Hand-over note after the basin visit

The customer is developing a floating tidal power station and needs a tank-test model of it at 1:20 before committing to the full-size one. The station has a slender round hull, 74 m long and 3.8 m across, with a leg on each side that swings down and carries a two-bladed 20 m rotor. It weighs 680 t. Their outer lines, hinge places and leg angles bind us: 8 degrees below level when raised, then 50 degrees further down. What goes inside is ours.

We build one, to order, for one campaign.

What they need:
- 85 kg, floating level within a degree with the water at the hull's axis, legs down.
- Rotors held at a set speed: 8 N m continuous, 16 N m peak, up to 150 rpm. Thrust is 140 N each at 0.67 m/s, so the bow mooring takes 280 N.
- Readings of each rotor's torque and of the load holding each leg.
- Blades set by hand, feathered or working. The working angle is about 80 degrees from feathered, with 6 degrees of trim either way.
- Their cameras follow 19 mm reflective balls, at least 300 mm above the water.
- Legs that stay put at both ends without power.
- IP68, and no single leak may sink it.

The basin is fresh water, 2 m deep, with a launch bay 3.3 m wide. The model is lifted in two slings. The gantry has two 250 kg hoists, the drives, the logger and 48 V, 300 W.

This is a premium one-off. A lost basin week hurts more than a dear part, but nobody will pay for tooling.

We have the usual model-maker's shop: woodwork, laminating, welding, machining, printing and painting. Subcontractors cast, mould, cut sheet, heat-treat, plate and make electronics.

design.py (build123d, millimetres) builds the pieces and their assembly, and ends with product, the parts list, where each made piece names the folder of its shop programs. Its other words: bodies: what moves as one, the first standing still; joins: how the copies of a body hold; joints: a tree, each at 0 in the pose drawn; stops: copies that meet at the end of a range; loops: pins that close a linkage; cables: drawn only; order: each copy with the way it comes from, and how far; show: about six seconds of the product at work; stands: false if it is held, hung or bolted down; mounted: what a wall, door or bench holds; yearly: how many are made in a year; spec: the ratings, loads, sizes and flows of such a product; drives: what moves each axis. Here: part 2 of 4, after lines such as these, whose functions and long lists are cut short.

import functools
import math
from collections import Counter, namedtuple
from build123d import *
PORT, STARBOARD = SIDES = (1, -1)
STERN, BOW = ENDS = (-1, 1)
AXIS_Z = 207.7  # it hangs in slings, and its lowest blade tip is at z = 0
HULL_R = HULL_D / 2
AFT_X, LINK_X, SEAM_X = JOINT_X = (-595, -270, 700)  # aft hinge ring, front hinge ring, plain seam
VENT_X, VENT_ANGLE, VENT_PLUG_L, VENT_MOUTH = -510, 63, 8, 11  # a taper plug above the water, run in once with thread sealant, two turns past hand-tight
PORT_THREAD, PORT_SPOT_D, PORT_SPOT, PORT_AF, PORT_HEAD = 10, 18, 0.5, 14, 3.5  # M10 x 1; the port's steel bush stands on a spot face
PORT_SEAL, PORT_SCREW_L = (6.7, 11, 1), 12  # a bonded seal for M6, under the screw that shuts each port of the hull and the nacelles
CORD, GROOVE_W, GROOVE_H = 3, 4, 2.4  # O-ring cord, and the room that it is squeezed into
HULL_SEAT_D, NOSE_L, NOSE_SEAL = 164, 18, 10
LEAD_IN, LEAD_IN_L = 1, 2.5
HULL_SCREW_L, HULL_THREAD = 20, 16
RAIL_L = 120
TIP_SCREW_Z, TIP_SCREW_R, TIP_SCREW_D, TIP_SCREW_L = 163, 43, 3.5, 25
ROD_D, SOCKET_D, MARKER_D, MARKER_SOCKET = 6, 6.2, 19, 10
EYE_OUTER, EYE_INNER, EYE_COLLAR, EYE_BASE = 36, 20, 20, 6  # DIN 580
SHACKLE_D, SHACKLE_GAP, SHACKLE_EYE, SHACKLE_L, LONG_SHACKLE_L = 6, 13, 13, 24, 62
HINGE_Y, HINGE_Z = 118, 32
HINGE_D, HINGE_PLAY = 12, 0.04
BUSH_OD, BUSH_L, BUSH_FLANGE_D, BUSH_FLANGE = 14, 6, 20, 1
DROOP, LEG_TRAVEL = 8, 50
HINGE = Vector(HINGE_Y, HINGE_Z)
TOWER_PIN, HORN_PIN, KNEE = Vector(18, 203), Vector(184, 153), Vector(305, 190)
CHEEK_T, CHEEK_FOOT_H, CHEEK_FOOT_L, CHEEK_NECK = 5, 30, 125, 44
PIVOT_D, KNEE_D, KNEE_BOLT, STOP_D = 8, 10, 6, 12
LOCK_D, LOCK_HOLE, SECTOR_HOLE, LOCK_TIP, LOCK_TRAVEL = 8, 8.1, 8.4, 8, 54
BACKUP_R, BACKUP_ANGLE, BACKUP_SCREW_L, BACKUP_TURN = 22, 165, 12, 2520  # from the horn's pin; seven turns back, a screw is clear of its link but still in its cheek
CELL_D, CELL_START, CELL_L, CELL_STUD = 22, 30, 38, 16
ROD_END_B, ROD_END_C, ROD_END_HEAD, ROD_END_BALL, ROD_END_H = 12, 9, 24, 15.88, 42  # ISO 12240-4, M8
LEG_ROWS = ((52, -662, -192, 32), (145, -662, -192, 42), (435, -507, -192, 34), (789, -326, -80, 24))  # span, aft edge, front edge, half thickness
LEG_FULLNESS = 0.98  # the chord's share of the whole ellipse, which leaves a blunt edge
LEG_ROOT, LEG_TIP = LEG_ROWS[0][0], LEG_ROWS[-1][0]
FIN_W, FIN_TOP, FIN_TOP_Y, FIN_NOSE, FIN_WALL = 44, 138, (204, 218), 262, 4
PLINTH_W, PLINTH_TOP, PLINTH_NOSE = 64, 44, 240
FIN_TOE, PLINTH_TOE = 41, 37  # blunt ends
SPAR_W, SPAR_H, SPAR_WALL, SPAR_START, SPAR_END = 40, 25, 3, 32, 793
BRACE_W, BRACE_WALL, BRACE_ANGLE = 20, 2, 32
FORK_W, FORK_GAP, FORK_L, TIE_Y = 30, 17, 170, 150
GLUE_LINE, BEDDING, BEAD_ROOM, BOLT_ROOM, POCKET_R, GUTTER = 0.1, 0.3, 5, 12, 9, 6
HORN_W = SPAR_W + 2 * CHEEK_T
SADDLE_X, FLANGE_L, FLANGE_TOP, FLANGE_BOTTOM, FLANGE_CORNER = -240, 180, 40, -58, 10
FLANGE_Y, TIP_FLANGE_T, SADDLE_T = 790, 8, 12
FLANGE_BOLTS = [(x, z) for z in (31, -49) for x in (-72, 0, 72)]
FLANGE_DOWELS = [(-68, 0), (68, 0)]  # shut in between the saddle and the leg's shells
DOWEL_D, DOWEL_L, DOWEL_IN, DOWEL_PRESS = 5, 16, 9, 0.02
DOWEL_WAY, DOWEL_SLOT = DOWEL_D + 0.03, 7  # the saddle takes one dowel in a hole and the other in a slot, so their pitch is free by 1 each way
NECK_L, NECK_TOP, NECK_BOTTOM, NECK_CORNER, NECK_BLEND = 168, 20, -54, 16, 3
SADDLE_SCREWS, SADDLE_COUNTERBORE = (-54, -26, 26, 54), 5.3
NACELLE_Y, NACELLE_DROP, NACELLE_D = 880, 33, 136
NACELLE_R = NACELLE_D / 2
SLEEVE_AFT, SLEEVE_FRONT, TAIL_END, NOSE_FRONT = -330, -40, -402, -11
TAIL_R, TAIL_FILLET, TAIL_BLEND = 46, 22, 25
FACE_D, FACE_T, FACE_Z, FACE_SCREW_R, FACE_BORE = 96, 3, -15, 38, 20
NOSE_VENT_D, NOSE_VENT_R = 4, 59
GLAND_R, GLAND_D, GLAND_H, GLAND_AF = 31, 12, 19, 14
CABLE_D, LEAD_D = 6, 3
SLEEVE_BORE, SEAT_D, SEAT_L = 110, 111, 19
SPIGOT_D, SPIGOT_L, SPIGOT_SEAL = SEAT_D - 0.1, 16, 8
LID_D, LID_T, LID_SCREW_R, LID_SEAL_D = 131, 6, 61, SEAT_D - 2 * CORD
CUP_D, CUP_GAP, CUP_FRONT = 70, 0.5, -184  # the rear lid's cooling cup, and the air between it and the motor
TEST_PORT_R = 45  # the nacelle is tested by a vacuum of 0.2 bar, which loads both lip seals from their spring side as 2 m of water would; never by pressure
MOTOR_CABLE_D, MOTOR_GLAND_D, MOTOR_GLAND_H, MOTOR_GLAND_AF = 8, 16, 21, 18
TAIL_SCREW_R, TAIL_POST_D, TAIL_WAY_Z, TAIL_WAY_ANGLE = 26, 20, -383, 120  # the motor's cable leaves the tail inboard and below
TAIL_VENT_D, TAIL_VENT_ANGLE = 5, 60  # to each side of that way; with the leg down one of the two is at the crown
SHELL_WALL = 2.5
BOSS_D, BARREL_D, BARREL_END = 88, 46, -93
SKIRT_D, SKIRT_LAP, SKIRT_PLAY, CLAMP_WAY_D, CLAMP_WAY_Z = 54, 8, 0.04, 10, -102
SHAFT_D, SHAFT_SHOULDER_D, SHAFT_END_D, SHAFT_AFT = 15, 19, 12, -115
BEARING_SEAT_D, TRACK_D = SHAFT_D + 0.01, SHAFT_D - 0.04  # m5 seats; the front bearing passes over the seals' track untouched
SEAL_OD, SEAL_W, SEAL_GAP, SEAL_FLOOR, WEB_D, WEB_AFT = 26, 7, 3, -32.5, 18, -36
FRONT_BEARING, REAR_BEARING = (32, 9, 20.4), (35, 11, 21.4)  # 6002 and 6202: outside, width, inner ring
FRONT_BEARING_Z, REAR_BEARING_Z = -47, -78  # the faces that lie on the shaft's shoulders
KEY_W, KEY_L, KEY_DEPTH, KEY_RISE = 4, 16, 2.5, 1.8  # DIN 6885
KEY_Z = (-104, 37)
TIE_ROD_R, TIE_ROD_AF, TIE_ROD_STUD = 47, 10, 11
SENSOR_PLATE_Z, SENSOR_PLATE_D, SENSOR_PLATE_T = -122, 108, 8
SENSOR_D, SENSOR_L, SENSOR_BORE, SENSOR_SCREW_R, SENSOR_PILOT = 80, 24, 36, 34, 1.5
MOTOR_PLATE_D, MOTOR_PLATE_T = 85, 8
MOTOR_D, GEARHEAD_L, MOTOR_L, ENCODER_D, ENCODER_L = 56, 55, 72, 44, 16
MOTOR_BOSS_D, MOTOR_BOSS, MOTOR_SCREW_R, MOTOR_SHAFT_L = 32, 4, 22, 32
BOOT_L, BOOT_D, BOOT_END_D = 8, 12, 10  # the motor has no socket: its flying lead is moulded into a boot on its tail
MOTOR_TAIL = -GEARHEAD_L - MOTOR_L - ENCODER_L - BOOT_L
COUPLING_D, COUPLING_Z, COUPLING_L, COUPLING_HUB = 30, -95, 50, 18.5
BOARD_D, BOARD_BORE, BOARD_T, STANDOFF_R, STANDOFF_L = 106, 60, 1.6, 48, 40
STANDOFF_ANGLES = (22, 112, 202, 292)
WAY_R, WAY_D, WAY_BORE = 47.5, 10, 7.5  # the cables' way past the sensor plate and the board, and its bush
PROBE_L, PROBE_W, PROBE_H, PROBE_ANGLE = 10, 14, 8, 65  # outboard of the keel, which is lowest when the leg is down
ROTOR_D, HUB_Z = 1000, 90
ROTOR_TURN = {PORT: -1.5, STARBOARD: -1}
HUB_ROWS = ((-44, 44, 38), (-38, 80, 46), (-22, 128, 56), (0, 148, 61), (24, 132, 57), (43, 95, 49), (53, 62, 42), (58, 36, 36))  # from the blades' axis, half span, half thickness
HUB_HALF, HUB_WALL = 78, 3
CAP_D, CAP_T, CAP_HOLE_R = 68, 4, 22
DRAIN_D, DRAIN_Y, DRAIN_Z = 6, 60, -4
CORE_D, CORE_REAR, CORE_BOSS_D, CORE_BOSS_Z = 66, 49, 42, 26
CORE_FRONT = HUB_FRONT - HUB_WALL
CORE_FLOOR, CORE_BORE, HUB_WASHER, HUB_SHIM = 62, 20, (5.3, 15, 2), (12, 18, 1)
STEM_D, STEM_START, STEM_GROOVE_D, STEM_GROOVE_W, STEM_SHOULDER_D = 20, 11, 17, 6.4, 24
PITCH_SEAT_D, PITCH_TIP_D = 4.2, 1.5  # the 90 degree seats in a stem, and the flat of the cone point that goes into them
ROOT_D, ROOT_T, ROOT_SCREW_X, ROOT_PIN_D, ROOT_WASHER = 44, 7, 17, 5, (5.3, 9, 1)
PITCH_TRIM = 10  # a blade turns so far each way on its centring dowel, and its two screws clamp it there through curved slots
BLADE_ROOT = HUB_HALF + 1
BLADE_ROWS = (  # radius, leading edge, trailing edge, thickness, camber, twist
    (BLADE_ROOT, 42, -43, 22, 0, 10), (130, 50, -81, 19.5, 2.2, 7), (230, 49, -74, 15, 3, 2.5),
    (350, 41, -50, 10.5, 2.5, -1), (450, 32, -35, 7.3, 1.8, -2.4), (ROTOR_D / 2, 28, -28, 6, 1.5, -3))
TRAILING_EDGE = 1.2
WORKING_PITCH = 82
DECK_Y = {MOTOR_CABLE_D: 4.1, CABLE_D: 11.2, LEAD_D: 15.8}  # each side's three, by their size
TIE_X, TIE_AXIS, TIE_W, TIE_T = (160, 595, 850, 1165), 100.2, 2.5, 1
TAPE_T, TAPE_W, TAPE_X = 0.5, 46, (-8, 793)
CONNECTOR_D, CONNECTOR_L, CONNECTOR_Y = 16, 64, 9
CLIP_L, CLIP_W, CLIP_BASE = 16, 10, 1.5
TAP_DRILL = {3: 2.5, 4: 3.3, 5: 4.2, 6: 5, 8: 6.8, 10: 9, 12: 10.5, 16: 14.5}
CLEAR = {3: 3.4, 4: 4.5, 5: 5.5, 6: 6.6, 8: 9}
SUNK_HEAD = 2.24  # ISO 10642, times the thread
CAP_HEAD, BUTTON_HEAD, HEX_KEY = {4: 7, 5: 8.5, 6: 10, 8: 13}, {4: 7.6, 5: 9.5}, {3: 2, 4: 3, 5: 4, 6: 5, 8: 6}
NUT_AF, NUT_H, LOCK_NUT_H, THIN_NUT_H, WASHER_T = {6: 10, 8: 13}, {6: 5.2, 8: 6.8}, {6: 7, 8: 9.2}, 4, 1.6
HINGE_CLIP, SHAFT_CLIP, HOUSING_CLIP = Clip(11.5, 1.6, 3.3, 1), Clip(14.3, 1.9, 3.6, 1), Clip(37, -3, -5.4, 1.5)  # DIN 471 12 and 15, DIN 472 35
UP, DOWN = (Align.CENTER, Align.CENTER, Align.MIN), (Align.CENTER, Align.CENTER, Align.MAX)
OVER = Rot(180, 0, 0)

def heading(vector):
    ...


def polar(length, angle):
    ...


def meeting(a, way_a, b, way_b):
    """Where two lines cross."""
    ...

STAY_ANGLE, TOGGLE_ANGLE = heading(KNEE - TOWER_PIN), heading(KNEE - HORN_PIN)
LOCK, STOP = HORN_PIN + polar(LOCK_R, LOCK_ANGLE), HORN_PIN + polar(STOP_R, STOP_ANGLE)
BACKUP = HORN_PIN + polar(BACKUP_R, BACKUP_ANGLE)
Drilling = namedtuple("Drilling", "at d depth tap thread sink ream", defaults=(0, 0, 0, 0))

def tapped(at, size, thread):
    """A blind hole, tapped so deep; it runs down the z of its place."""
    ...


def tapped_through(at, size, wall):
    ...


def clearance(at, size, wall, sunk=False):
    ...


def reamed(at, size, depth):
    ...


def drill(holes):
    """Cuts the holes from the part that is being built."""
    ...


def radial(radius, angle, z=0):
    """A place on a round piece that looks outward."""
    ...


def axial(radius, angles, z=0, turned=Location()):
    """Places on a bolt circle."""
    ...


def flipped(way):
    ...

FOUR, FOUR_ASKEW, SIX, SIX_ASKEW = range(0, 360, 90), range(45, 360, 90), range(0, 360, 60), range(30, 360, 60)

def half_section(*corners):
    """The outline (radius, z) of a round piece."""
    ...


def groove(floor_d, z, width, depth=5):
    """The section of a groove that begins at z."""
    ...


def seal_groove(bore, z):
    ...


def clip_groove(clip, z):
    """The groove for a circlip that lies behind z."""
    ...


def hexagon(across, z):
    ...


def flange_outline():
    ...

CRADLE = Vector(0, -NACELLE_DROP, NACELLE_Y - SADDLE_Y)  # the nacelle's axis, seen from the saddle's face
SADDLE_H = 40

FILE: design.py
def neck_outline():
    with BuildSketch() as outline:
        with Locations((0, (NECK_TOP + NECK_BOTTOM) / 2)):
            RectangleRounded(NECK_L, NECK_TOP - NECK_BOTTOM, NECK_CORNER)
    return outline.sketch


def saddle_holes():
    bolts = [tapped_through(Pos(*at) * OVER, 6, SADDLE_T if at[1] > NECK_TOP else 18) for at in FLANGE_BOLTS]
    dowel_way = reamed(Pos(*FLANGE_DOWELS[0]) * OVER, DOWEL_WAY, DOWEL_IN)
    return [*bolts, dowel_way, *(clearance(Pos(x, CRADLE.Y) * OVER, 5, CRADLE.Z - NACELLE_R) for x in SADDLE_SCREWS)]


def dowel_slot():
    with BuildSketch() as slot:
        with Locations(FLANGE_DOWELS[1]):
            SlotOverall(DOWEL_SLOT, DOWEL_WAY)
    return slot.sketch


def make_saddle():
    with BuildPart() as saddle:
        extrude(neck_outline(), amount=SADDLE_H)
        extrude(flange_outline(), amount=SADDLE_T)
        fillet(saddle.faces().filter_by(Plane.XY).sort_by(Axis.Z)[1].inner_wires()[0].edges(), NECK_BLEND)
        extrude(dowel_slot(), amount=DOWEL_IN, mode=Mode.SUBTRACT)
        with Locations(CRADLE):
            Cylinder(NACELLE_R, FLANGE_L, rotation=(0, -90, 0), mode=Mode.SUBTRACT)
        with Locations(*[(x, CRADLE.Y) for x in SADDLE_SCREWS]):
            Cylinder(5, SADDLE_COUNTERBORE, align=UP, mode=Mode.SUBTRACT)
        drill(saddle_holes())
    return saddle.part


@functools.cache
def leg_skin():
    """The upper half of the leg: blunt-edged ellipses, since the tide runs both ways."""
    with BuildPart() as skin:
        for span, aft, front, height in LEG_ROWS:
            with BuildSketch(Plane.XZ.offset(-span)):
                with Locations(((aft + front) / 2, 0)):
                    Ellipse((front - aft) / 2 / LEG_FULLNESS, height)
                    Rectangle(front - aft, 2 * height, align=(Align.CENTER, Align.MIN), mode=Mode.INTERSECT)
        loft(ruled=True)
    return skin.part


def channel(x, width, end):
    """A rounded slot that is open at the leg's root."""
    with BuildSketch() as slot:
        with Locations((x, 0)):
            RectangleRounded(width, end, POCKET_R, align=(Align.CENTER, Align.MIN))
    return slot.sketch


def frame_bay():
    """The room for the tie, the brace and their welds."""
    aft, low = AFT_X - FORK_W / 2 - BEAD_ROOM, TIE_Y - BRACE_W / 2 - BEAD_ROOM
    knee = Vector(aft, FORK_L + BEAD_ROOM)
    with BuildSketch() as bay:
        Polygon((aft, low), (LINK_X, low), meeting(knee, polar(1, 90 - BRACE_ANGLE), Vector(LINK_X, 0), Vector(0, 1)), knee, align=None)
        fillet(bay.vertices(), POCKET_R)
    return bay.sketch


def shell_pockets():
    """The hollows of a shell's inner face, each with its depth. Gutters beside the spar drain them at the tip."""
    frame, through = SPAR_H / 2 + GLUE_LINE, LEG_TIP + 3 * POCKET_R
    return [(channel(LINK_X, SPAR_W + 2 * BEDDING, through), frame), (channel(LINK_X, SPAR_W + 2 * GUTTER, through), GUTTER / 2),
            (channel(AFT_X, FORK_W + 2, FORK_L), frame), (frame_bay(), frame),
            (channel(LINK_X, HORN_W + 1, CHEEK_FOOT_L + POCKET_R), CHEEK_FOOT_H / 2 + 0.5), (channel(LINK_X, HORN_W + 2 * BOLT_ROOM, CHEEK_FOOT_L + 5), 7)]


@functools.cache
def make_leg_shell_a():
    """It neither swells nor takes up water. The foam is rigid closed-cell PVC of 150 kg/m3, sealed with epoxy under its paint"""
    with BuildPart() as shell:
        add(leg_skin())
        for outline, depth in shell_pockets():
            extrude(outline, amount=depth, mode=Mode.SUBTRACT)
    return shell.part


def make_leg_shell_b():
    with BuildPart() as shell:
        add(make_leg_shell_a())
        mirror(about=Plane.XY, mode=Mode.REPLACE)
    return shell.part


@functools.cache
def make_port_fin():
    heel, crest = ((Vector(y, FIN_TOP) - HINGE).rotate(Axis.Z, DROOP) for y in FIN_TOP_Y)
    side = Plane.YZ.offset(LINK_X)
    with BuildPart() as fin:
        with BuildSketch(side):
            Polygon((LEG_ROOT + 1, 1), (FIN_NOSE, 1), (FIN_NOSE, FIN_TOE), crest, heel, (LEG_ROOT + 1, PLINTH_TOP), align=None)
        extrude(amount=FIN_W / 2, both=True)
        fillet([e for e in fin.edges() if e.length > FIN_NOSE / 2 and e.center().Z > PLINTH_TOP], 8)
        with BuildSketch(side):
            Polygon((LEG_ROOT + 1, 1), (PLINTH_NOSE, 1), (PLINTH_NOSE, PLINTH_TOE), (LEG_ROOT + 1, PLINTH_TOP), align=None)
        extrude(amount=PLINTH_W / 2, both=True)
        with BuildSketch(side):  # hollow from below
            Polygon((LEG_ROOT + 8, 0), (PLINTH_NOSE - 30, 0), (PLINTH_NOSE - 30, PLINTH_TOP), heel + Vector(8, -10), (LEG_ROOT + 8, PLINTH_TOP), align=None)
        extrude(amount=FIN_W / 2 - FIN_WALL, both=True, mode=Mode.SUBTRACT)
        with Locations((0, 0, GLUE_LINE)):
            add(leg_skin(), mode=Mode.SUBTRACT)
    return fin.part


def make_starboard_fin():
    with BuildPart() as fin:
        add(make_port_fin())
        mirror(about=Plane.XY, mode=Mode.REPLACE)
    return fin.part


# ---------------------------------------------------------------- nacelle

SADDLE_THREAD = 8.5


def sleeve_holes():
    ends = axial(LID_SCREW_R, SIX, SLEEVE_FRONT) + axial(LID_SCREW_R, SIX, SLEEVE_AFT, OVER)
    return [tapped(at, 4, 12) for at in ends] + [tapped(radial(NACELLE_R, 90, SADDLE_X + x), 5, SADDLE_THREAD) for x in SADDLE_SCREWS]


def make_sleeve():
    seat, bore, aft, front = SEAT_D / 2, SLEEVE_BORE / 2, SLEEVE_AFT, SLEEVE_FRONT
    with BuildPart() as sleeve:
        revolve(half_section((seat + LEAD_IN, aft), (NACELLE_R, aft), (NACELLE_R, front), (seat + LEAD_IN, front), (seat, front - LEAD_IN_L), (seat, front - SEAT_L),
                             (bore, front - SEAT_L - 1), (bore, aft + SEAT_L + 1), (seat, aft + SEAT_L), (seat, aft + LEAD_IN_L)))
        drill(sleeve_holes())
    return sleeve.part


HOUSING_AFT = SLEEVE_FRONT - SPIGOT_L
HOUSING_FLANGE = SLEEVE_FRONT + LID_T
REAR_CLIP_Z = REAR_BEARING_Z - REAR_BEARING[1]


def bearing_housing_holes():
    holes = [clearance(at, 4, LID_T) for at in axial(LID_SCREW_R, SIX, HOUSING_FLANGE)]
    holes += [tapped(at, 4, 9) for at in axial(FACE_SCREW_R, SIX_ASKEW, FACE_Z)]
    holes += [tapped(at, 6, TIE_ROD_STUD + 2) for at in axial(TIE_ROD_R, FOUR_ASKEW, HOUSING_AFT, OVER)]
    return holes + [Drilling(Pos(GLAND_R, 0, FACE_Z), TAP_DRILL[GLAND_D], FACE_Z - HOUSING_AFT + 1, GLAND_D, 9)]  # M12 x 1.5 gland


def make_bearing_housing():
    spigot, barrel, front, rear, seal = SPIGOT_D / 2, BARREL_D / 2, FRONT_BEARING[0] / 2, REAR_BEARING[0] / 2, SEAL_OD / 2
    with BuildPart() as housing:
        revolve(half_section(
            (barrel - 1, BARREL_END), (barrel, BARREL_END + 1), (barrel, HOUSING_AFT), (spigot - 0.5, HOUSING_AFT), (spigot, HOUSING_AFT + 1), (spigot, SLEEVE_FRONT),
            (LID_D / 2, SLEEVE_FRONT), (LID_D / 2, HOUSING_FLANGE), (BOSS_D / 2, HOUSING_FLANGE), (BOSS_D / 2, FACE_Z - 0.5), (BOSS_D / 2 - 0.5, FACE_Z),
            (seal + 0.4, FACE_Z), (seal, FACE_Z - 1), (seal, SEAL_FLOOR), (WEB_D / 2, SEAL_FLOOR), (WEB_D / 2, WEB_AFT), (front, WEB_AFT),
            (front, REAR_BEARING_Z + 0.3), (front + 0.3, REAR_BEARING_Z), (rear, REAR_BEARING_Z), (rear, BARREL_END + 0.5), (rear + 0.5, BARREL_END)))
        revolve(seal_groove(SEAT_D, SLEEVE_FRONT - SPIGOT_SEAL), mode=Mode.SUBTRACT)
        revolve(clip_groove(HOUSING_CLIP, REAR_CLIP_Z), mode=Mode.SUBTRACT)
        drill(bearing_housing_holes())
    return housing.part


def make_seal_spacer():
    """It keeps a room between the two lip seals, which is packed with waterproof grease."""
    with BuildPart() as spacer:
        Cylinder(SEAL_OD / 2 - 0.1, SEAL_GAP, align=UP)
        Hole(SEAL_OD / 2 - 2)
    return spacer.part


def make_face_plate():
    with BuildPart() as plate:
        with BuildSketch():
            Circle(FACE_D / 2)
            Circle(FACE_BORE / 2, mode=Mode.SUBTRACT)
            with Locations(*axial(FACE_SCREW_R, SIX_ASKEW)):
                Circle(CLEAR[4] / 2, mode=Mode.SUBTRACT)
            with Locations((GLAND_R, 0)):
                Circle(GLAND_AF / 2 + 2.5, mode=Mode.SUBTRACT)
        extrude(amount=FACE_T)
    return plate.part


def make_nose_ring():
    """The face plate clamps its lip against the housing's flange."""
    with BuildPart() as ring:
        with BuildSketch(Plane.XZ) as section:
            with Locations((BOSS_D / 2 + 0.2, SLEEVE_FRONT + 0.2)):
                Rectangle(NACELLE_R - BOSS_D / 2 - 0.2, NOSE_FRONT - SLEEVE_FRONT - 0.2, align=Align.MIN)
            fillet(section.vertices().group_by(Axis.X)[-1].sort_by(Axis.Y)[-1], 17)
        revolve(axis=Axis.Z)
        with Locations((0, 0, FACE_Z)):
            Cylinder(FACE_D / 2 + 0.3, LID_T, align=UP, mode=Mode.SUBTRACT)
        with Locations((0, 0, HOUSING_FLANGE)):
            Cylinder(LID_D / 2 + 0.3, LID_T, align=DOWN, mode=Mode.SUBTRACT)
        revolve(groove(2 * LID_SCREW_R - 9, HOUSING_FLANGE - 1, 6, 8.5), mode=Mode.SUBTRACT)  # room for the screws' heads
        with Locations(*axial(NOSE_VENT_R, FOUR_ASKEW, HOUSING_FLANGE)):
            Cylinder(NOSE_VENT_D / 2, NACELLE_R, align=UP, mode=Mode.SUBTRACT)
    return ring.part


LID_Z = SLEEVE_AFT - LID_T
LID_INNER, TAIL_SEAT = SLEEVE_AFT + SPIGOT_L, LID_Z - 7
TEST_PORT, MOTOR_GLAND = Pos(-TEST_PORT_R, 0, LID_Z) * OVER, Pos(0, 0, LID_Z) * OVER


def tail_screws(z):
    return axial(TAIL_SCREW_R, (90, 270), z, OVER)


def rear_lid_holes():
    holes = [clearance(at, 4, LID_T) for at in axial(LID_SCREW_R, SIX, LID_Z, OVER)] + [tapped(at, 6, 14) for at in tail_screws(LID_Z)]
    return holes + [Drilling(at, TAP_DRILL[size], LID_INNER - LID_Z + 1, size, length) for at, size, length in ((TEST_PORT, 6, 14), (MOTOR_GLAND, MOTOR_GLAND_D, 9))]


def lid_blank():
    spigot, cup, bore = SPIGOT_D / 2, CUP_D / 2, MOTOR_D / 2 + CUP_GAP
    with BuildPart() as lid:
        revolve(half_section((0, LID_Z), (LID_D / 2 - 0.5, LID_Z), (LID_D / 2, LID_Z + 0.5), (LID_D / 2, SLEEVE_AFT), (spigot, SLEEVE_AFT), (spigot, LID_INNER - 1),
                             (spigot - 0.5, LID_INNER), (cup, LID_INNER), (cup, CUP_FRONT - 1), (cup - 1, CUP_FRONT), (bore + LEAD_IN, CUP_FRONT),
                             (bore, CUP_FRONT - LEAD_IN_L), (bore, LID_INNER), (0, LID_INNER)))
        revolve(seal_groove(SEAT_D, SLEEVE_AFT + SPIGOT_SEAL), mode=Mode.SUBTRACT)
    return lid.part


def make_rear_lid():
    """Its cup stands round the motor without touching it, so it takes no torque, and leads 0.7 W/K to the water in the tail cap."""
    with BuildPart() as lid:
        add(lid_blank())
        drill(rear_lid_holes())
    return lid.part


def make_tail_cap():
    """It floods by the cable's way and a hole in its end, and its air leaves by a vent at the shoulder"""
    edge, shoulder = SLEEVE_AFT - 0.2, LID_Z - 7
    with BuildPart() as cap:
        revolve(half_section((0, TAIL_END), (TAIL_R, TAIL_END), (NACELLE_R, shoulder), (NACELLE_R, edge), (0, edge)))
        fillet(cap.edges().filter_by(GeomType.CIRCLE).sort_by(Axis.Z)[1], TAIL_BLEND)
        fillet(cap.edges().group_by(Axis.Z)[0], TAIL_FILLET)
        revolve(half_section((0, TAIL_END + SHELL_WALL), (TAIL_R - 16, TAIL_END + SHELL_WALL), (TAIL_R + 1, TAIL_END + 16), (LID_D / 2 + 0.3, shoulder + 1), (LID_D / 2 + 0.3, edge),
                             (0, edge)), mode=Mode.SUBTRACT)
        with Locations(*tail_screws(LID_Z)):  # its two screws lie at the foot of wells
            Cylinder(TAIL_POST_D / 2, LID_Z - TAIL_END - SHELL_WALL + 0.5, align=UP)
        with Locations(*tail_screws(TAIL_SEAT)):
            Cylinder(TAIL_POST_D / 2 - 3, NACELLE_R, align=UP, mode=Mode.SUBTRACT)
            Hole(CLEAR[6] / 2)
        with Locations(radial(0, 0, TAIL_WAY_Z)):
            Cylinder(MOTOR_CABLE_D / 2 + 1, NACELLE_D, align=UP, mode=Mode.SUBTRACT)
        with Locations(*[radial(NACELLE_R, way * TAIL_VENT_ANGLE, shoulder) for way in (-1, 1)]):
            Cylinder(TAIL_VENT_D / 2, 3 * SHELL_WALL, align=DOWN, mode=Mode.SUBTRACT)
        with Locations((0, 0, TAIL_END)):
            Cylinder(DRAIN_D / 2, 4 * SHELL_WALL, mode=Mode.SUBTRACT)
    return cap.part


TIE_ROD_L = HOUSING_AFT - SENSOR_PLATE_Z


def tie_rod_holes():
    return [tapped(Pos(0, 0, -TIE_ROD_L) * OVER, 5, 10)]


def make_tie_rod():
    with BuildPart() as tie_rod:
        extrude(hexagon(TIE_ROD_AF, 0), amount=-TIE_ROD_L)
        revolve(half_section((0, 0), (2.3, 0), (2.3, 2), (3, 2), (3, TIE_ROD_STUD - 0.7), (2.3, TIE_ROD_STUD), (0, TIE_ROD_STUD)))  # M6, with its relief
        drill(tie_rod_holes())
    return tie_rod.part


def sensor_plate_holes():
    holes = [clearance(at, 5, SENSOR_PLATE_T) for at in axial(SENSOR_SCREW_R, FOUR) + axial(TIE_ROD_R, FOUR_ASKEW)]
    holes += [tapped_through(at, 3, SENSOR_PLATE_T) for at in axial(STANDOFF_R, STANDOFF_ANGLES, -SENSOR_PLATE_T, OVER)]
    holes += [Drilling(at, WAY_D, SENSOR_PLATE_T + 1) for at in axial(WAY_R, (0, 180))]
    return holes + [Drilling(radial(SKIRT_D / 2, 90, CLAMP_WAY_Z - SENSOR_PLATE_Z), CLAMP_WAY_D, (SKIRT_D - BARREL_D) / 2 + 2)]  # a key reaches the coupling's clamp here


def make_sensor_plate():
    """Its skirt is a pilot on the bearing housing's barrel, and so centres the sensor and the motor on the shaft."""
    r, skirt, pilot, top = SENSOR_PLATE_D / 2, SKIRT_D / 2, (BARREL_D + SKIRT_PLAY) / 2, BARREL_END + SKIRT_LAP - SENSOR_PLATE_Z
    with BuildPart() as plate:
        revolve(half_section((0, -SENSOR_PLATE_T), (r - 0.5, -SENSOR_PLATE_T), (r, 0.5 - SENSOR_PLATE_T), (r, -0.5), (r - 0.5, 0), (skirt, 0), (skirt, top - 0.5), (skirt - 0.5, top),
                             (pilot + 0.5, top), (pilot, top - 0.5), (pilot, 0), (0, 0)))
        with Locations(Pos(0, 0, -SENSOR_PLATE_T) * OVER):
            CounterBoreHole(SENSOR_BORE / 2, SENSOR_D / 2 + 0.03, SENSOR_PILOT)
        drill(sensor_plate_holes())
    return plate.part


def motor_plate_holes():
    holes = [clearance(at, 5, MOTOR_PLATE_T, sunk=True) for at in axial(MOTOR_SCREW_R, FOUR_ASKEW, -SENSOR_PILOT)]
    return holes + [clearance(at, 5, MOTOR_PLATE_T) for at in axial(SENSOR_SCREW_R, FOUR, -SENSOR_PILOT)]


def make_motor_plate():
    """Phenolic laminate keeps the gearhead's heat from the torque sensor."""
    with BuildPart() as plate:
        Cylinder(MOTOR_PLATE_D / 2, MOTOR_PLATE_T, align=DOWN)
        chamfer(plate.edges().filter_by(GeomType.CIRCLE), 0.5)
        CounterBoreHole(MOTOR_BOSS_D / 2 + 0.03, SENSOR_D / 2 + 0.03, SENSOR_PILOT)
        drill(motor_plate_holes())
    return plate.part


SHAFT_FRONT = CORE_FLOOR - 0.5
SHAFT_SEAT_D = SHAFT_END_D - 0.03
TRACK_AFT, TRACK_FRONT = FRONT_BEARING_Z + FRONT_BEARING[1] + 1, CORE_BOSS_Z - HUB_SHIM[-1]
KEYS = [radial(SHAFT_END_D / 2 - KEY_DEPTH, 0, z) for z in KEY_Z]


def rotor_shaft_holes():
    return [tapped(Pos(0, 0, SHAFT_FRONT), 5, 11)]


def make_rotor_shaft():
    seat, r, track, shoulder = SHAFT_SEAT_D / 2, BEARING_SEAT_D / 2, TRACK_D / 2, SHAFT_SHOULDER_D / 2
    with BuildPart() as shaft:
        revolve(half_section(
            (0, SHAFT_AFT), (seat - 0.5, SHAFT_AFT), (seat, SHAFT_AFT + 0.5), (seat, BARREL_END), (r - 0.5, BARREL_END), (r, BARREL_END + 0.5), (r, REAR_BEARING_Z),
            (shoulder, REAR_BEARING_Z), (shoulder, FRONT_BEARING_Z), (r, FRONT_BEARING_Z), (r, TRACK_AFT), (track, TRACK_AFT), (track, TRACK_FRONT - 1.5),
            (track - 0.5, TRACK_FRONT), (seat, TRACK_FRONT), (seat, SHAFT_FRONT - 0.5), (seat - 0.5, SHAFT_FRONT), (0, SHAFT_FRONT)))
        revolve(clip_groove(SHAFT_CLIP, REAR_CLIP_Z), mode=Mode.SUBTRACT)
        with BuildSketch(*KEYS):
            SlotOverall(KEY_L, KEY_W)
        extrude(amount=2 * KEY_DEPTH, mode=Mode.SUBTRACT)
        drill(rotor_shaft_holes())
    return shaft.part


def make_sensor_board():
    with BuildPart() as board:
        with BuildSketch() as outline:
            Circle(BOARD_D / 2)
            with Locations(*axial(WAY_R + WAY_D / 2, (0, 180))):
                SlotCenterToCenter(WAY_D, WAY_D, mode=Mode.SUBTRACT)
            Circle(BOARD_BORE / 2, mode=Mode.SUBTRACT)
            with Locations(*axial(STANDOFF_R, [-angle for angle in STANDOFF_ANGLES])):
                Circle(1.6, mode=Mode.SUBTRACT)
        extrude(amount=BOARD_T)
    return board.part


# ---------------------------------------------------------------- rotor

CAP_SCREW_ANGLES, PITCH_ANGLES = (30, 150, 210, 330), (90, 270)
PITCH_THREAD, PITCH_SCREW_L, PITCH_SCREW_TURN = 20, 16, 720


def hub_core_holes():
    """The blades' bores, then for each a set screw at the foot of a well, then the cap's screws."""
    reach, top = (CORE_D - CORE_BORE) / 2, HUB_Z + STEM_D / 2 + PITCH_THREAD - 4
    holes = [reamed(radial(CORE_D / 2, angle, HUB_Z), STEM_D, reach + 9) for angle in PITCH_ANGLES]
    holes += [Drilling(at, CLEAR[6], CORE_FRONT - top) for at in axial(CAP_HOLE_R, PITCH_ANGLES, CORE_FRONT)]
    holes += [tapped(at, 6, PITCH_THREAD) for at in axial(CAP_HOLE_R, PITCH_ANGLES, top)]
    return holes + [tapped(at, 4, 11) for at in axial(CAP_HOLE_R, CAP_SCREW_ANGLES, CORE_FRONT)]


def make_hub_core():
    r, boss, bore, well = CORE_D / 2, CORE_BOSS_D / 2, SHAFT_END_D / 2, CORE_BORE / 2
    with BuildPart() as core:
        revolve(half_section((bore + 0.3, CORE_BOSS_Z), (boss - 1, CORE_BOSS_Z), (boss, CORE_BOSS_Z + 1), (boss, CORE_REAR - 8), (r - 1, CORE_REAR - 8), (r, CORE_REAR - 7),
                             (r, CORE_FRONT - 1), (r - 1, CORE_FRONT), (well, CORE_FRONT), (well, CORE_FLOOR), (bore, CORE_FLOOR), (bore, CORE_BOSS_Z + 0.3)))
        with Locations((0, 0, CORE_BOSS_Z)):
            Box(bore + KEY_RISE, KEY_W, CORE_FLOOR - CORE_BOSS_Z, align=(Align.MIN, Align.CENTER, Align.MIN), mode=Mode.SUBTRACT)
        drill(hub_core_holes())
    return core.part


def hub_skin(wall):
    with BuildPart() as skin:
        for z, span, thickness in HUB_ROWS:
            with BuildSketch(Plane.XY.offset(HUB_Z + z * (1 - wall / 45))):
                Ellipse(span - wall, thickness - wall, rotation=90)
        loft()
        Box(ROTOR_D, 2 * (HUB_HALF - wall), ROTOR_D, mode=Mode.INTERSECT)
    return skin.part


def make_hub_fairing():
    with BuildPart() as fairing:
        add(hub_skin(0))
        add(hub_skin(HUB_WALL), mode=Mode.SUBTRACT)
        with Locations((0, 0, CORE_FRONT)):
            Cylinder(CORE_D / 2 + 0.25, CORE_FRONT, align=DOWN, mode=Mode.SUBTRACT)
            for angles, size in ((CAP_SCREW_ANGLES, 4), (PITCH_ANGLES, 6)):
                with Locations(*axial(CAP_HOLE_R, angles)):
                    Cylinder(CLEAR[size] / 2, 3 * HUB_WALL, mode=Mode.SUBTRACT)
        with Locations((0, 0, HUB_Z)):
            Cylinder(ROOT_D / 2 + 0.5, ROTOR_D, rotation=(90, 0, 0), mode=Mode.SUBTRACT)
        with Locations(*[Rot(0, 0, angle) * Pos(0, DRAIN_Y, HUB_Z + DRAIN_Z) * Rot(0, 90, 0) for angle in (0, 180)]):
            Cylinder(DRAIN_D / 2, NACELLE_D, align=UP, mode=Mode.SUBTRACT)
    return fairing.part


def hub_cap_holes():
    return [clearance(at, 4, CAP_T, sunk=True) for at in axial(CAP_HOLE_R, CAP_SCREW_ANGLES, CAP_T)] + [clearance(at, 4, CAP_T) for at in axial(CAP_HOLE_R, PITCH_ANGLES, CAP_T)]


def make_hub_cap():
    with BuildPart() as cap:
        Cylinder(CAP_D / 2, CAP_T, align=UP)
        chamfer(cap.edges().group_by(Axis.Z)[-1], 1)
        drill(hub_cap_holes())
    return cap.part


ROOT_TURN = {PORT: 0, STARBOARD: 180}  # a fitting has the seats of one hand on each side


def root_places(face, x):
    return [face * Pos(way * x, 0) for way in (-1, 1)]


def trim_slots():
    with BuildSketch() as slots:
        for middle in (0, 180):
            with BuildLine(mode=Mode.PRIVATE):
                arc = CenterArc((0, 0), ROOT_SCREW_X, middle - PITCH_TRIM, 2 * PITCH_TRIM)
            SlotArc(arc, CLEAR[5])
    return slots.sketch


def root_fitting_holes():
    holes = [reamed(Pos(0, 0, BLADE_ROOT), ROOT_PIN_D - DOWEL_PRESS, DOWEL_IN)]
    seats = [ROOT_TURN[hand] + hand * (pitch - BLADE_ROWS[0][-1]) for hand in SIDES for pitch in (0, WORKING_PITCH)]
    return holes + [Drilling(radial(STEM_GROOVE_D / 2, angle, CAP_HOLE_R), 2, 2, sink=PITCH_SEAT_D) for angle in seats]


def make_root_fitting():
    """The pitch screw's cone goes into a seat, feathered or at the working pitch. Backed out two turns, it still keeps the blade by the groove."""
    stem, shoulder, flange, under = STEM_D / 2 - 0.025, STEM_SHOULDER_D / 2, ROOT_D / 2, BLADE_ROOT - ROOT_T
    with BuildPart() as fitting:
        revolve(half_section((0, STEM_START), (stem - 1, STEM_START), (stem, STEM_START + 1), (stem, CORE_D / 2), (shoulder, CORE_D / 2), (shoulder, under), (flange, under),
                             (flange, BLADE_ROOT - 0.5), (flange - 0.5, BLADE_ROOT), (0, BLADE_ROOT)))
        revolve(groove(STEM_GROOVE_D, CAP_HOLE_R - STEM_GROOVE_W / 2, STEM_GROOVE_W), mode=Mode.SUBTRACT)
        extrude(Pos(0, 0, under) * trim_slots(), amount=ROOT_T, dir=(0, 0, 1), mode=Mode.SUBTRACT)
        drill(root_fitting_holes())
    return fitting.part


def aerofoil(leading, trailing, thickness, camber):
    """A NACA four-digit section with a blunt trailing edge, from that edge over the back and round."""
    points = []
    for step in range(-10, 11):
        x = 1 - math.cos(math.radians(9 * step))
        half = 5 * thickness * (0.2969 * math.sqrt(x) - 0.126 * x - 0.3516 * x**2 + 0.2843 * x**3 - 0.1036 * x**4) + x * TRAILING_EDGE / 2
        points.append((leading + (trailing - leading) * x, 4 * camber * x * (1 - x) - math.copysign(half, step)))
    return points


def blade_root(hand):
    """The middle of the blade's root face, with x along its chord."""
    return Pos(0, BLADE_ROOT, 0) * Rot(0, hand * BLADE_ROWS[0][-1], 0) * Rot(90, 0, 0)


def blade_holes(hand):
    root = blade_root(hand)
    return [reamed(root, ROOT_PIN_D + 0.03, DOWEL_IN)] + [tapped(at, 5, 15) for at in root_places(root, ROOT_SCREW_X)]


@functools.cache
def make_port_blade():
    with BuildPart() as blade:
        for radius, *section, twist in BLADE_ROWS:
            points = aerofoil(*section)
            with BuildSketch(Plane.XZ.offset(-radius)):
                with BuildLine():
                    points = [Vector(p).rotate(Axis.Z, -twist) for p in points]
                    add(Edge.make_spline(points, parameters=list(range(len(points)))))
                    Line(points[-1], points[0])
                make_face()
        loft()
        drill(blade_holes(PORT))
    return blade.part


def make_starboard_blade():
    with BuildPart() as blade:
        add(make_port_blade())
        mirror(about=Plane.XY, mode=Mode.REPLACE)
    return blade.part


# ---------------------------------------------------------------- bought parts

def shank(size, length):
    """The corners of a screw's tip, from the axis outward."""
    return (0, -length), (0.4 * size, -length), (size / 2, 0.1 * size - length)

def cap_screw(size, length):
    head = CAP_HEAD[size] / 2
    with BuildPart() as screw:
        revolve(half_section(*shank(size, length), (size / 2, 0), (head, 0), (head, 0.9 * size), (0.9 * head, size), (0, size)))
        extrude(hexagon(HEX_KEY[size], size), amount=-0.55 * size, mode=Mode.SUBTRACT)
    return screw.part


def sunk_screw(size, length):
    head = SUNK_HEAD * size / 2
    with BuildPart() as screw:
        revolve(half_section(*shank(size, length), (size / 2, size / 2 - head), (head, 0), (0, 0)))
        extrude(hexagon(HEX_KEY[size - 1 if size < 8 else 6], 0), amount=-0.44 * size, mode=Mode.SUBTRACT)
    return screw.part


def button_screw(size, length):
    head, height = BUTTON_HEAD[size] / 2, 0.55 * size
    with BuildPart() as screw:
        revolve(half_section(*shank(size, length), (size / 2, 0), (head, 0), (head, 0.15 * height), (0.8 * head, 0.65 * height), (0.45 * head, height), (0, height)))
        extrude(hexagon(HEX_KEY[size - 1], height), amount=-0.6 * height, mode=Mode.SUBTRACT)
    return screw.part


def pan_screw(size, length):
    head, height = 0.94 * size, 0.8 * size
    with BuildPart() as screw:
        revolve(half_section(*shank(size, length), (size / 2, 0), (head, 0), (head, 0.5 * height), (0.6 * head, height), (0, height)))
        with Locations(Pos(0, 0, height), Pos(0, 0, height) * Rot(0, 0, 90)):
            Box(size, 0.2 * size, height, mode=Mode.SUBTRACT)
    return screw.part


def port_screw():
    """ISO 7380-2, M6: its flange covers the whole of the seal's steel ring."""
    flange, lip, head, height = 6.8, 1.2, 5, 3.3
    with BuildPart() as screw:
        revolve(half_section(*shank(6, PORT_SCREW_L), (3, 0), (flange, 0), (flange, lip), (head, lip), (0.8 * head, 0.8 * height), (0.55 * head, height), (0, height)))
        extrude(hexagon(HEX_KEY[5], height), amount=-0.7 * height, mode=Mode.SUBTRACT)
    return screw.part


def taper_plug():
    """DIN 906: it tightens and seals on its thread, which tapers 1:16."""
    r, taper = PORT_THREAD / 2, VENT_PLUG_L / 64
    with BuildPart() as plug:
        Cone(r - taper, r + taper, VENT_PLUG_L, align=DOWN)
        chamfer(plug.edges().filter_by(GeomType.CIRCLE), 0.6)
        extrude(hexagon(HEX_KEY[6], 0), amount=-VENT_PLUG_L / 2, mode=Mode.SUBTRACT)
    return plug.part


PITCH_CONE = (6 - PITCH_TIP_D) / 2


def pitch_screw():
    """ISO 4027"""
    with BuildPart() as screw:
        revolve(half_section((0, -PITCH_SCREW_L), (PITCH_TIP_D / 2, -PITCH_SCREW_L), (3, PITCH_CONE - PITCH_SCREW_L), (3, 0), (0, 0)))
        extrude(hexagon(3, 0), amount=-3.5, mode=Mode.SUBTRACT)
    return screw.part


def shoulder_screw(length):
    """ISO 7379 with an M6 thread; the shoulder stands on z = 0."""
    shoulder, head, top = PIVOT_D / 2 - 0.015, 6.5, length + 5.5
    with BuildPart() as screw:
        revolve(half_section(*shank(6, 11), (3, -2.6), (2.3, -2.6), (2.3, 0), (shoulder - 0.25, 0), (shoulder, 0.25), (shoulder, length), (head, length), (head, top - 0.5),
                             (head - 0.5, top), (0, top)))
        extrude(hexagon(4, top), amount=-3.3, mode=Mode.SUBTRACT)
    return screw.part


def nut(size, height, collar=0):
    flat, corner, chamfer_h = NUT_AF[size] / 2, 0.58 * NUT_AF[size], 0.1 * size
    with BuildPart() as body:
        extrude(hexagon(NUT_AF[size], 0), amount=height)
        revolve(half_section((size / 2, 0), (flat, 0), (corner, chamfer_h), (corner, height - chamfer_h), (flat, height), (size / 2, height)), mode=Mode.INTERSECT)
        if collar:
            revolve(half_section((size / 2, height), (0.94 * flat, height), (0.8 * flat, collar), (size / 2, collar)))
    return body.part


def lock_nut(size):
    return nut(size, NUT_H[size], LOCK_NUT_H[size])


def thin_nut(size):
    return nut(size, THIN_NUT_H)


def studding(size, length):
    with BuildPart() as stud:
        revolve(half_section(*shank(size, length), (size / 2, 0), (0, 0)))
    return stud.part


def plain_ring(bore, outside, height):
    with BuildPart() as ring:
        Cylinder(outside / 2, height, align=UP)
        Hole(bore / 2)
    return ring.part


def washer(size):
    return plain_ring(size + 0.4, 2 * size, WASHER_T)


def dowel(size, length=DOWEL_L):
    with BuildPart() as pin:
        Cylinder(size / 2, length, align=UP)
        chamfer(pin.edges().filter_by(GeomType.CIRCLE), 0.1 * size)
    return pin.part


def o_ring(bore):
    with BuildPart() as ring:
        Torus((bore + CORD) / 2, CORD / 2)
    return ring.part


def circlip(groove_d, width, lug, thickness):
    """DIN 471 on a shaft; with a negative width and lug, DIN 472 in a bore."""
    seat, gap = groove_d / 2, 1.6 * abs(width)
    with BuildPart() as clip:
        with BuildSketch():
            Circle(seat + max(width, 0))
            Circle(seat + min(width, 0), mode=Mode.SUBTRACT)
            with Locations(*axial(seat + 0.52 * lug, [way * math.degrees((gap + abs(lug)) / 2 / seat) for way in (-1, 1)])):
                Circle(0.46 * abs(lug))
                Circle(0.22 * abs(lug), mode=Mode.SUBTRACT)
            Rectangle(groove_d, gap, align=(Align.MIN, Align.CENTER), mode=Mode.SUBTRACT)
        extrude(amount=thickness)
    return clip.part


def eye_bolt(size, length):
    wire = (EYE_OUTER - EYE_INNER) / 4
    with BuildPart() as bolt:
        revolve(half_section(*shank(size, length), (size / 2, 0), (EYE_COLLAR / 2, 0), (EYE_COLLAR / 2, EYE_BASE / 2), (wire / 2, EYE_BASE), (0, EYE_BASE)))
        with Locations((0, 0, EYE_OUTER / 2 + 0.2)):
            Torus(EYE_OUTER / 2 - wire, wire, rotation=(90, 0, 0))
    return bolt.part


SHACKLE_W = SHACKLE_GAP + 2 * SHACKLE_D


def shackle_bow(length):
    """Its pin lies along z, and the bow points along x."""
    half = (SHACKLE_GAP + SHACKLE_D) / 2
    with BuildPart() as bow:
        with BuildLine(Plane.XZ) as path:
            FilletPolyline((0, -half), (length + SHACKLE_D / 2, -half), (length + SHACKLE_D / 2, half), (0, half), radius=half - 1)
        with BuildSketch(Plane.YZ):
            with Locations((0, -half)):
                Circle(SHACKLE_D / 2 - 0.1)
        sweep(path=path.line)
        with Locations((0, 0, -half), (0, 0, half)):
            Cylinder(SHACKLE_EYE / 2, SHACKLE_D)
        Hole(SHACKLE_D / 2)
    return bow.part


def shackle_pin():
    """Its collar tightens on the bow's near eye; it is moused with wire"""
    with BuildPart() as pin:
        Cylinder(SHACKLE_D / 2, SHACKLE_W)
        with Locations((0, 0, SHACKLE_W / 2)):
            Cylinder(SHACKLE_EYE / 2 - 1, 2, align=UP)
            with Locations((0, 0, 6)):
                Cylinder(5, 3, rotation=(90, 0, 0))
    return pin.part


def marker_ball():
    """The floor of its socket lies on z = 0."""
    with BuildPart() as ball:
        Sphere(MARKER_D / 2)
        Cylinder(SOCKET_D / 2, MARKER_SOCKET, align=DOWN, mode=Mode.SUBTRACT)
    return ball.part


def hinge_bush():
    bore, r, flange, end = HINGE_D / 2 + 0.02, BUSH_OD / 2, BUSH_FLANGE_D / 2, BUSH_FLANGE - BUSH_L
    with BuildPart() as bush:
        revolve(half_section((bore, end), (r - 0.4, end), (r, end + 0.8), (r, 0), (flange, 0), (flange, BUSH_FLANGE), (bore + 0.3, BUSH_FLANGE), (bore, BUSH_FLANGE - 0.3)))
    return bush.part


ALONG_X = Rot(0, 90, 0)  # turns z into x


def rod_end_body():
    """Its bore lies along z, and its stud along x."""
    with BuildPart() as body:
        Cylinder(ROD_END_HEAD / 2, ROD_END_C)
        fillet(body.edges().filter_by(GeomType.CIRCLE), 1.3)
        with Locations(ALONG_X):
            Cylinder(PIVOT_D / 2, ROD_END_H, align=UP)
        Sphere(ROD_END_BALL / 2 + 0.03, mode=Mode.SUBTRACT)
    return body.part


def rod_end_ball():
    with BuildPart() as ball:
        Sphere(ROD_END_BALL / 2)
        Box(ROD_END_HEAD, ROD_END_HEAD, ROD_END_B, mode=Mode.INTERSECT)
        Hole(PIVOT_D / 2 + 0.01)
    return ball.part


def load_cell():
    r = CELL_D / 2
    with BuildPart() as cell:
        revolve(half_section((0, CELL_STUD), (PIVOT_D / 2, CELL_STUD), (PIVOT_D / 2, 0), (r - 3, 0), (r - 3, 6), (r, 6), (r, CELL_L - 6), (r - 3, CELL_L - 6), (r - 3, CELL_L),
                             (PIVOT_D / 2, CELL_L), (PIVOT_D / 2, CELL_L + CELL_STUD), (0, CELL_L + CELL_STUD)))
    return cell.part


LOCK_COLLAR, LOCK_HANDLE_D, LOCK_HANDLE_H, LOCK_BUTTON = 2.5, 22, 15, 4
LOCK_EYE, LOCK_RING_R, LOCK_WIRE = Vector(14, 0, LOCK_COLLAR + LOCK_HANDLE_H - 1), 7, 1.2


def lock_pin():
    """It comes out only while its button is pressed."""
    r, tip, button = LOCK_D / 2, -HORN_W - LOCK_TIP, LOCK_COLLAR + LOCK_HANDLE_H + LOCK_BUTTON
    with BuildPart() as pin:
        revolve(half_section((0, tip), (r - 1.2, tip), (r, tip + 1.2), (r, 0), (r + 2, 0), (r + 2, LOCK_COLLAR), (r, LOCK_COLLAR), (r, button - 0.6), (r - 0.6, button), (0, button)))
        revolve(groove(LOCK_D - 1, LOCK_COLLAR + 3, LOCK_HANDLE_H - 6), mode=Mode.SUBTRACT)  # the handle is moulded into this waist
        with Locations(*axial(r - 1.47, (90, 270), -HORN_W - 1.5)):
            Sphere(1.5)
    return pin.part


def lock_handle():
    with BuildPart() as handle:
        with Locations((0, 0, LOCK_COLLAR)):
            Cylinder(LOCK_HANDLE_D / 2, LOCK_HANDLE_H, align=UP)
        with BuildSketch(Plane.XY.offset(LOCK_EYE.Z)):
            with Locations((LOCK_EYE.X / 2, 0)):
                SlotCenterToCenter(LOCK_EYE.X, 7)
        extrude(amount=1, both=True)
        add(lock_pin(), mode=Mode.SUBTRACT)
        with Locations(LOCK_EYE + Vector(0, 0, 1)):
            Hole(LOCK_WIRE)
    return handle.part


def lock_ring():
    with BuildPart() as ring:
        with Locations(LOCK_EYE + Vector(LOCK_RING_R, 0)):
            Torus(LOCK_RING_R, LOCK_WIRE / 2, rotation=(90, 0, 0))
    return ring.part


def lip_seal():
    """Its open side looks along z."""
    lip, r = TRACK_D / 2, SEAL_OD / 2
    with BuildPart() as seal:
        revolve(half_section((r - 0.4, 0), (r, 0.7), (r, SEAL_W), (r - 1.5, SEAL_W), (r - 1.5, 2), (lip + 2, 2), (lip + 2.5, SEAL_W - 0.4), (lip + 1.6, SEAL_W - 0.4),
                             (lip, 5), (lip + 1.4, 2), (lip + 1.5, 0)))
    return seal.part


def inner_ring(bearing):
    _, width, inner = bearing
    return plain_ring(SHAFT_D, inner, width)


def outer_ring(bearing):
    outside, width, inner = bearing
    return plain_ring(inner + 0.5, outside, width)


def parallel_key():
    with BuildPart() as key:
        with BuildSketch():
            SlotOverall(KEY_L, KEY_W)
        extrude(amount=KEY_W)
    return key.part


def gland(cable, size, across, height):
    bore, r, dome = cable / 2 + 0.25, size / 2, across / 2 - 0.3
    with BuildPart() as body:
        extrude(hexagon(across, 0), amount=4.6)
        extrude(hexagon(across, 5.6), amount=6.6)
        revolve(half_section((0, -6), (r - 0.7, -6), (r, -5.3), (r, 12), (dome, 12), (dome, height - 4), (bore + 1, height), (0, height)))
        Hole(bore)
    return body.part


def shaft_coupling():
    r, bore, rear = COUPLING_D / 2, SHAFT_END_D / 2, COUPLING_HUB - COUPLING_L
    with BuildPart() as coupling:
        revolve(half_section((bore, -COUPLING_L), (r, -COUPLING_L), (r, rear), (r - 0.5, rear), (r - 0.5, -COUPLING_HUB), (r, -COUPLING_HUB), (r, 0), (bore, 0)))
        with Locations((0, 0, 0), (0, 0, rear)):
            Box(bore + KEY_RISE, KEY_W, COUPLING_HUB, align=(Align.MIN, Align.CENTER, Align.MAX), mode=Mode.SUBTRACT)
        with Locations((0, 0, 0), (0, 0, rear - 3)):
            Box(r, 1, COUPLING_HUB - 3, align=(Align.MAX, Align.CENTER, Align.MAX), mode=Mode.SUBTRACT)
    return coupling.part


SENSOR_THREAD, MOTOR_THREAD = 11, 12
SENSOR_THREADS = axial(SENSOR_SCREW_R, FOUR) + axial(SENSOR_SCREW_R, FOUR, -SENSOR_L, OVER)
MOTOR_THREADS = axial(MOTOR_SCREW_R, FOUR_ASKEW)


def torque_sensor():
    r, bore = SENSOR_D / 2, SENSOR_BORE / 2
    with BuildPart() as sensor:
        revolve(half_section((bore, -SENSOR_L), (r - 0.5, -SENSOR_L), (r, 0.5 - SENSOR_L), (r, -0.5), (r - 0.5, 0), (bore, 0)))
        with Locations(*SENSOR_THREADS):
            Cylinder(2.5, SENSOR_THREAD, align=DOWN, mode=Mode.SUBTRACT)
    return sensor.part


def gearmotor_case():
    r, boss, bore, encoder, rear = MOTOR_D / 2, MOTOR_BOSS_D / 2, SHAFT_END_D / 2 + 0.05, ENCODER_D / 2, -GEARHEAD_L - MOTOR_L
    with BuildPart() as case:
        revolve(half_section((0, rear - ENCODER_L), (encoder, rear - ENCODER_L), (encoder, rear), (r - 1, rear), (r, rear + 1), (r, -GEARHEAD_L - 1), (r - 1, -GEARHEAD_L),
                             (r, 1 - GEARHEAD_L), (r, 0), (boss, 0), (boss, MOTOR_BOSS - 0.5), (boss - 0.5, MOTOR_BOSS), (bore, MOTOR_BOSS), (bore, -MOTOR_SHAFT_L), (0, -MOTOR_SHAFT_L)))
        with Locations((0, 0, MOTOR_TAIL)):
            Cone(BOOT_END_D / 2, BOOT_D / 2, BOOT_L, align=UP)
        with Locations(*MOTOR_THREADS):
            Cylinder(2.5, MOTOR_THREAD, align=DOWN, mode=Mode.SUBTRACT)
    return case.part


def gearmotor_output():
    with BuildPart() as output:
        Cylinder(SHAFT_END_D / 2, 2 * MOTOR_SHAFT_L)
        with BuildSketch(radial(SHAFT_END_D / 2 - KEY_DEPTH, 0, MOTOR_SHAFT_L - KEY_L / 2 - 1)):  # it comes with its key
            SlotOverall(KEY_L, KEY_W)
        extrude(amount=KEY_W)
    return output.part


STANDOFF_STUD = 6


def standoff():
    with BuildPart() as post:
        extrude(hexagon(5.5, 0), amount=STANDOFF_L)
        Cylinder(1.5, STANDOFF_STUD, align=DOWN)
        with Locations((0, 0, STANDOFF_L)):
            Cylinder(1.5, STANDOFF_STUD, align=DOWN, mode=Mode.SUBTRACT)
    return post.part


def cable_bush():
    bore, r, barb = WAY_BORE / 2, WAY_D / 2, -SENSOR_PLATE_T - 0.1
    with BuildPart() as bush:
        revolve(half_section((bore, barb - 2), (r - 0.4, barb - 2), (r + 0.3, barb), (r, barb), (r, 0), (r + 1, 0), (r + 1, 1.5), (bore + 0.7, 1.5), (bore, 0.8)))
    return bush.part


def leak_probe():
    with BuildPart() as probe:
        Box(PROBE_L, PROBE_W, PROBE_H, align=UP)
        fillet(probe.edges().filter_by(Axis.Z), 2)
    return probe.part


def clip_axis(size):
    return CLIP_BASE + size / 2 + 0.2


def cable_clip(size):
    """It sticks on z = 0, and the cable runs along y."""
    with BuildPart() as clip:
        with BuildSketch(Plane.XZ):
            Rectangle(CLIP_W, CLIP_BASE, align=(Align.CENTER, Align.MIN))
            with Locations((0, clip_axis(size))):
                Circle(size / 2 + 1.2)
                Circle(size / 2 + 0.2, mode=Mode.SUBTRACT)
                Rectangle(0.7 * size, size, align=(Align.CENTER, Align.MIN), mode=Mode.SUBTRACT)
        extrude(amount=CLIP_L / 2, both=True)
    return clip.part


def cable_tie():
    """It gathers the deck's six cables in a row along y."""
    width, height = 2 * DECK_Y[LEAD_D] + LEAD_D + 0.2, MOTOR_CABLE_D + 0.2
    with BuildPart() as tie:
        with BuildSketch():
            SlotOverall(width + 2 * TIE_T, height + 2 * TIE_T, rotation=90)
            SlotOverall(width, height, rotation=90, mode=Mode.SUBTRACT)
        extrude(amount=TIE_W / 2, both=True)
        with Locations((height / 2, 0)):
            Box(5, 4.5, 4.5, align=(Align.MIN, Align.CENTER, Align.CENTER))
    return tie.part


def deck_connector():
    r, end = CONNECTOR_D / 2, CONNECTOR_L / 2
    with BuildPart() as connector:
        revolve(half_section((0, -end), (r - 2, -end), (r, 6 - end), (r, end - 6), (r - 2, end), (0, end)))
    return connector.part


def on_deck(y, size):
    """Where a cable of this size lies on the hull, in the hull's section: up, and to starboard."""
    return Vector(math.sqrt((HULL_R + size / 2 + 0.1)**2 - y**2), -y)


def taut_outline(y, size, grown):
    """The hull and two cables at +y and -y, with a tight band round them."""
    cable, r = on_deck(y, size), size / 2 + 0.1 + grown
    leaves = heading(cable) - math.degrees(math.acos((HULL_R + grown - r) / cable.length))
    with BuildSketch() as outline:
        with Locations(cable):
            Circle(r)
        Polygon((0, 0), polar(HULL_R + grown, leaves), cable + polar(r, leaves), cable, cable + Vector(r, 0), (cable.X + r, 0), align=None)
        mirror(about=Plane.XZ)
        Circle(HULL_R + grown)
    return outline.sketch


def tape_wrap(width, *cables):
    with BuildPart() as tape:
        for grown, mode in ((TAPE_T, Mode.ADD), (0, Mode.SUBTRACT)):
            with BuildSketch():
                add([taut_outline(y, size, grown) for y, size in cables])
            extrude(amount=width / 2, both=True, mode=mode)
    return tape.part


STANDARDS = {"ISO4762": cap_screw, "ISO10642": sunk_screw, "ISO7380": button_screw, "ISO7045": pan_screw, "TAPPING": pan_screw, "ROD": studding,
             "ISO7040": lock_nut, "ISO4035": thin_nut, "ISO7089": washer}
# Screws and nuts are stainless A4-80. Those in the nacelles, rotors and linkage that have no lock nut or patch go in with medium threadlocker. The backup screws have a patch.
FASTENERS = {  # standard, thread, length
    "Hull screw": ("ISO10642", 6, HULL_SCREW_L), "Ring screw": ("ISO4762", 6, 25), "Ballast rail": ("ROD", 8, RAIL_L),
    "Ballast nut": ("ISO7040", 8), "Cone screw": ("ISO4762", 8, 160), "Cone washer": ("ISO7089", 8), "Tip screw": ("TAPPING", TIP_SCREW_D, TIP_SCREW_L),
    "Bar screw": ("ISO10642", 8, 40), "Tower bolt": ("ISO4762", 6, 30), "Tower nut": ("ISO7040", 6), "Tower washer": ("ISO7089", 6),
    "Cheek bolt": ("ISO4762", 6, 60), "Cheek nut": ("ISO7040", 6), "Stop screw": ("ISO7380", 5, 12), "Horn washer": ("ISO7089", 6), "Horn nut": ("ISO7040", 6),
    "Jam nut": ("ISO4035", 8), "Backup screw": ("ISO4762", 6, BACKUP_SCREW_L), "Knee bolt": ("ISO4762", KNEE_BOLT, 50), "Knee nut": ("ISO7040", KNEE_BOLT), "Flange screw": ("ISO4762", 6, 20),
    "Saddle screw": ("ISO4762", 5, 16), "Housing screw": ("ISO4762", 4, 16), "Face screw": ("ISO7380", 4, 10), "Tie screw": ("ISO4762", 5, 16),
    "Sensor screw": ("ISO4762", 5, 16), "Plate screw": ("ISO4762", 5, 16), "Motor screw": ("ISO10642", 5, 16), "Board screw": ("ISO7045", 3, 6),
    "Lid screw": ("ISO4762", 4, 16), "Tail screw": ("ISO4762", 6, 20), "Tail washer": ("ISO7089", 6), "Hub screw": ("ISO4762", 5, 12),
    "Cap screw": ("ISO10642", 4, 16), "Root screw": ("ISO4762", 5, 20)}


# ---------------------------------------------------------------- where every copy lies

SIDE_NAME = {PORT: "port", STARBOARD: "starboard"}
END_NAME = {STERN: "stern", BOW: "bow"}


def frame(x_dir, z_dir, origin=(0, 0, 0)):
    return Location(Plane(origin=origin, x_dir=x_dir, z_dir=z_dir))


def station(x, way=1):
    """A section of the hull: z along it, x up."""
    return frame((0, 0, 1), (1, 0, 0), (x, 0, AXIS_Z)) * flipped(way)


def plate(side, x, z=0):
    """A plate across the hull: x outboard, y up."""
    return frame((0, side, 0), (side, 0, 0), (x, 0, AXIS_Z)) * Pos(0, 0, z)


def pin_axis(side, point, x, way=1):
    """A pin through the linkage, looking to the bow or to the stern."""
    return Pos(x, side * point.X, AXIS_Z + point.Y) * frame((0, 0, 1), (way, 0, 0))


def leg(side):
    return Pos(0, side * HINGE_Y, AXIS_Z + HINGE_Z) * Rot(90 - side * (90 + DROOP), 0, 0)


def leg_tip(side, span):
    return leg(side) * Pos(SADDLE_X, span, 0) * frame((-side, 0, 0), (0, 1, 0))


def nacelle(side):
    return leg(side) * Pos(0, NACELLE_Y, -side * NACELLE_DROP) * frame((0, 0, side), (1, 0, 0))


def tail(side):
    return nacelle(side) * Rot(0, 0, side * TAIL_WAY_ANGLE)


def rotor(side):
    return nacelle(side) * Rot(0, 0, ROTOR_TURN[side])


def blade(side, number):
    return rotor(side) * Pos(0, 0, HUB_Z) * Rot(0, 0, 180 * number) * frame((0, 0, 1), (-1, 0, 0))


def stay(side):
    return plate(side, LINK_X) * Pos(TOWER_PIN) * Rot(0, 0, STAY_ANGLE)


def lock(side):
    return pin_axis(side, LOCK, LINK_X - HORN_W / 2, STERN)


def backup_heads(side):
    """One screw in each cheek of the horn."""
    return [pin_axis(side, BACKUP, LINK_X + way * HORN_W / 2, way) for way in ENDS]


def pitch_screw_top(side, number):
    return rotor(side) * axial(CAP_HOLE_R, PITCH_ANGLES, HUB_Z + (STEM_GROOVE_D - PITCH_SEAT_D + PITCH_TIP_D) / 2 + PITCH_SCREW_L)[number]


def within(outer, **pieces):
    """Pieces, each with its places in an outer frame."""
    return [(name.replace("_", " ").capitalize(), outer * at) for name, places in pieces.items() for at in (places if isinstance(places, list) else [places])]


def along(*heights):
    return [Pos(0, 0, z) for z in heights]


HERE = Location()


def nose_copies(shoulder, way):
    return within(station(shoulder, way), hull_seal=Pos(0, 0, NOSE_SEAL), seat_ring=HERE)
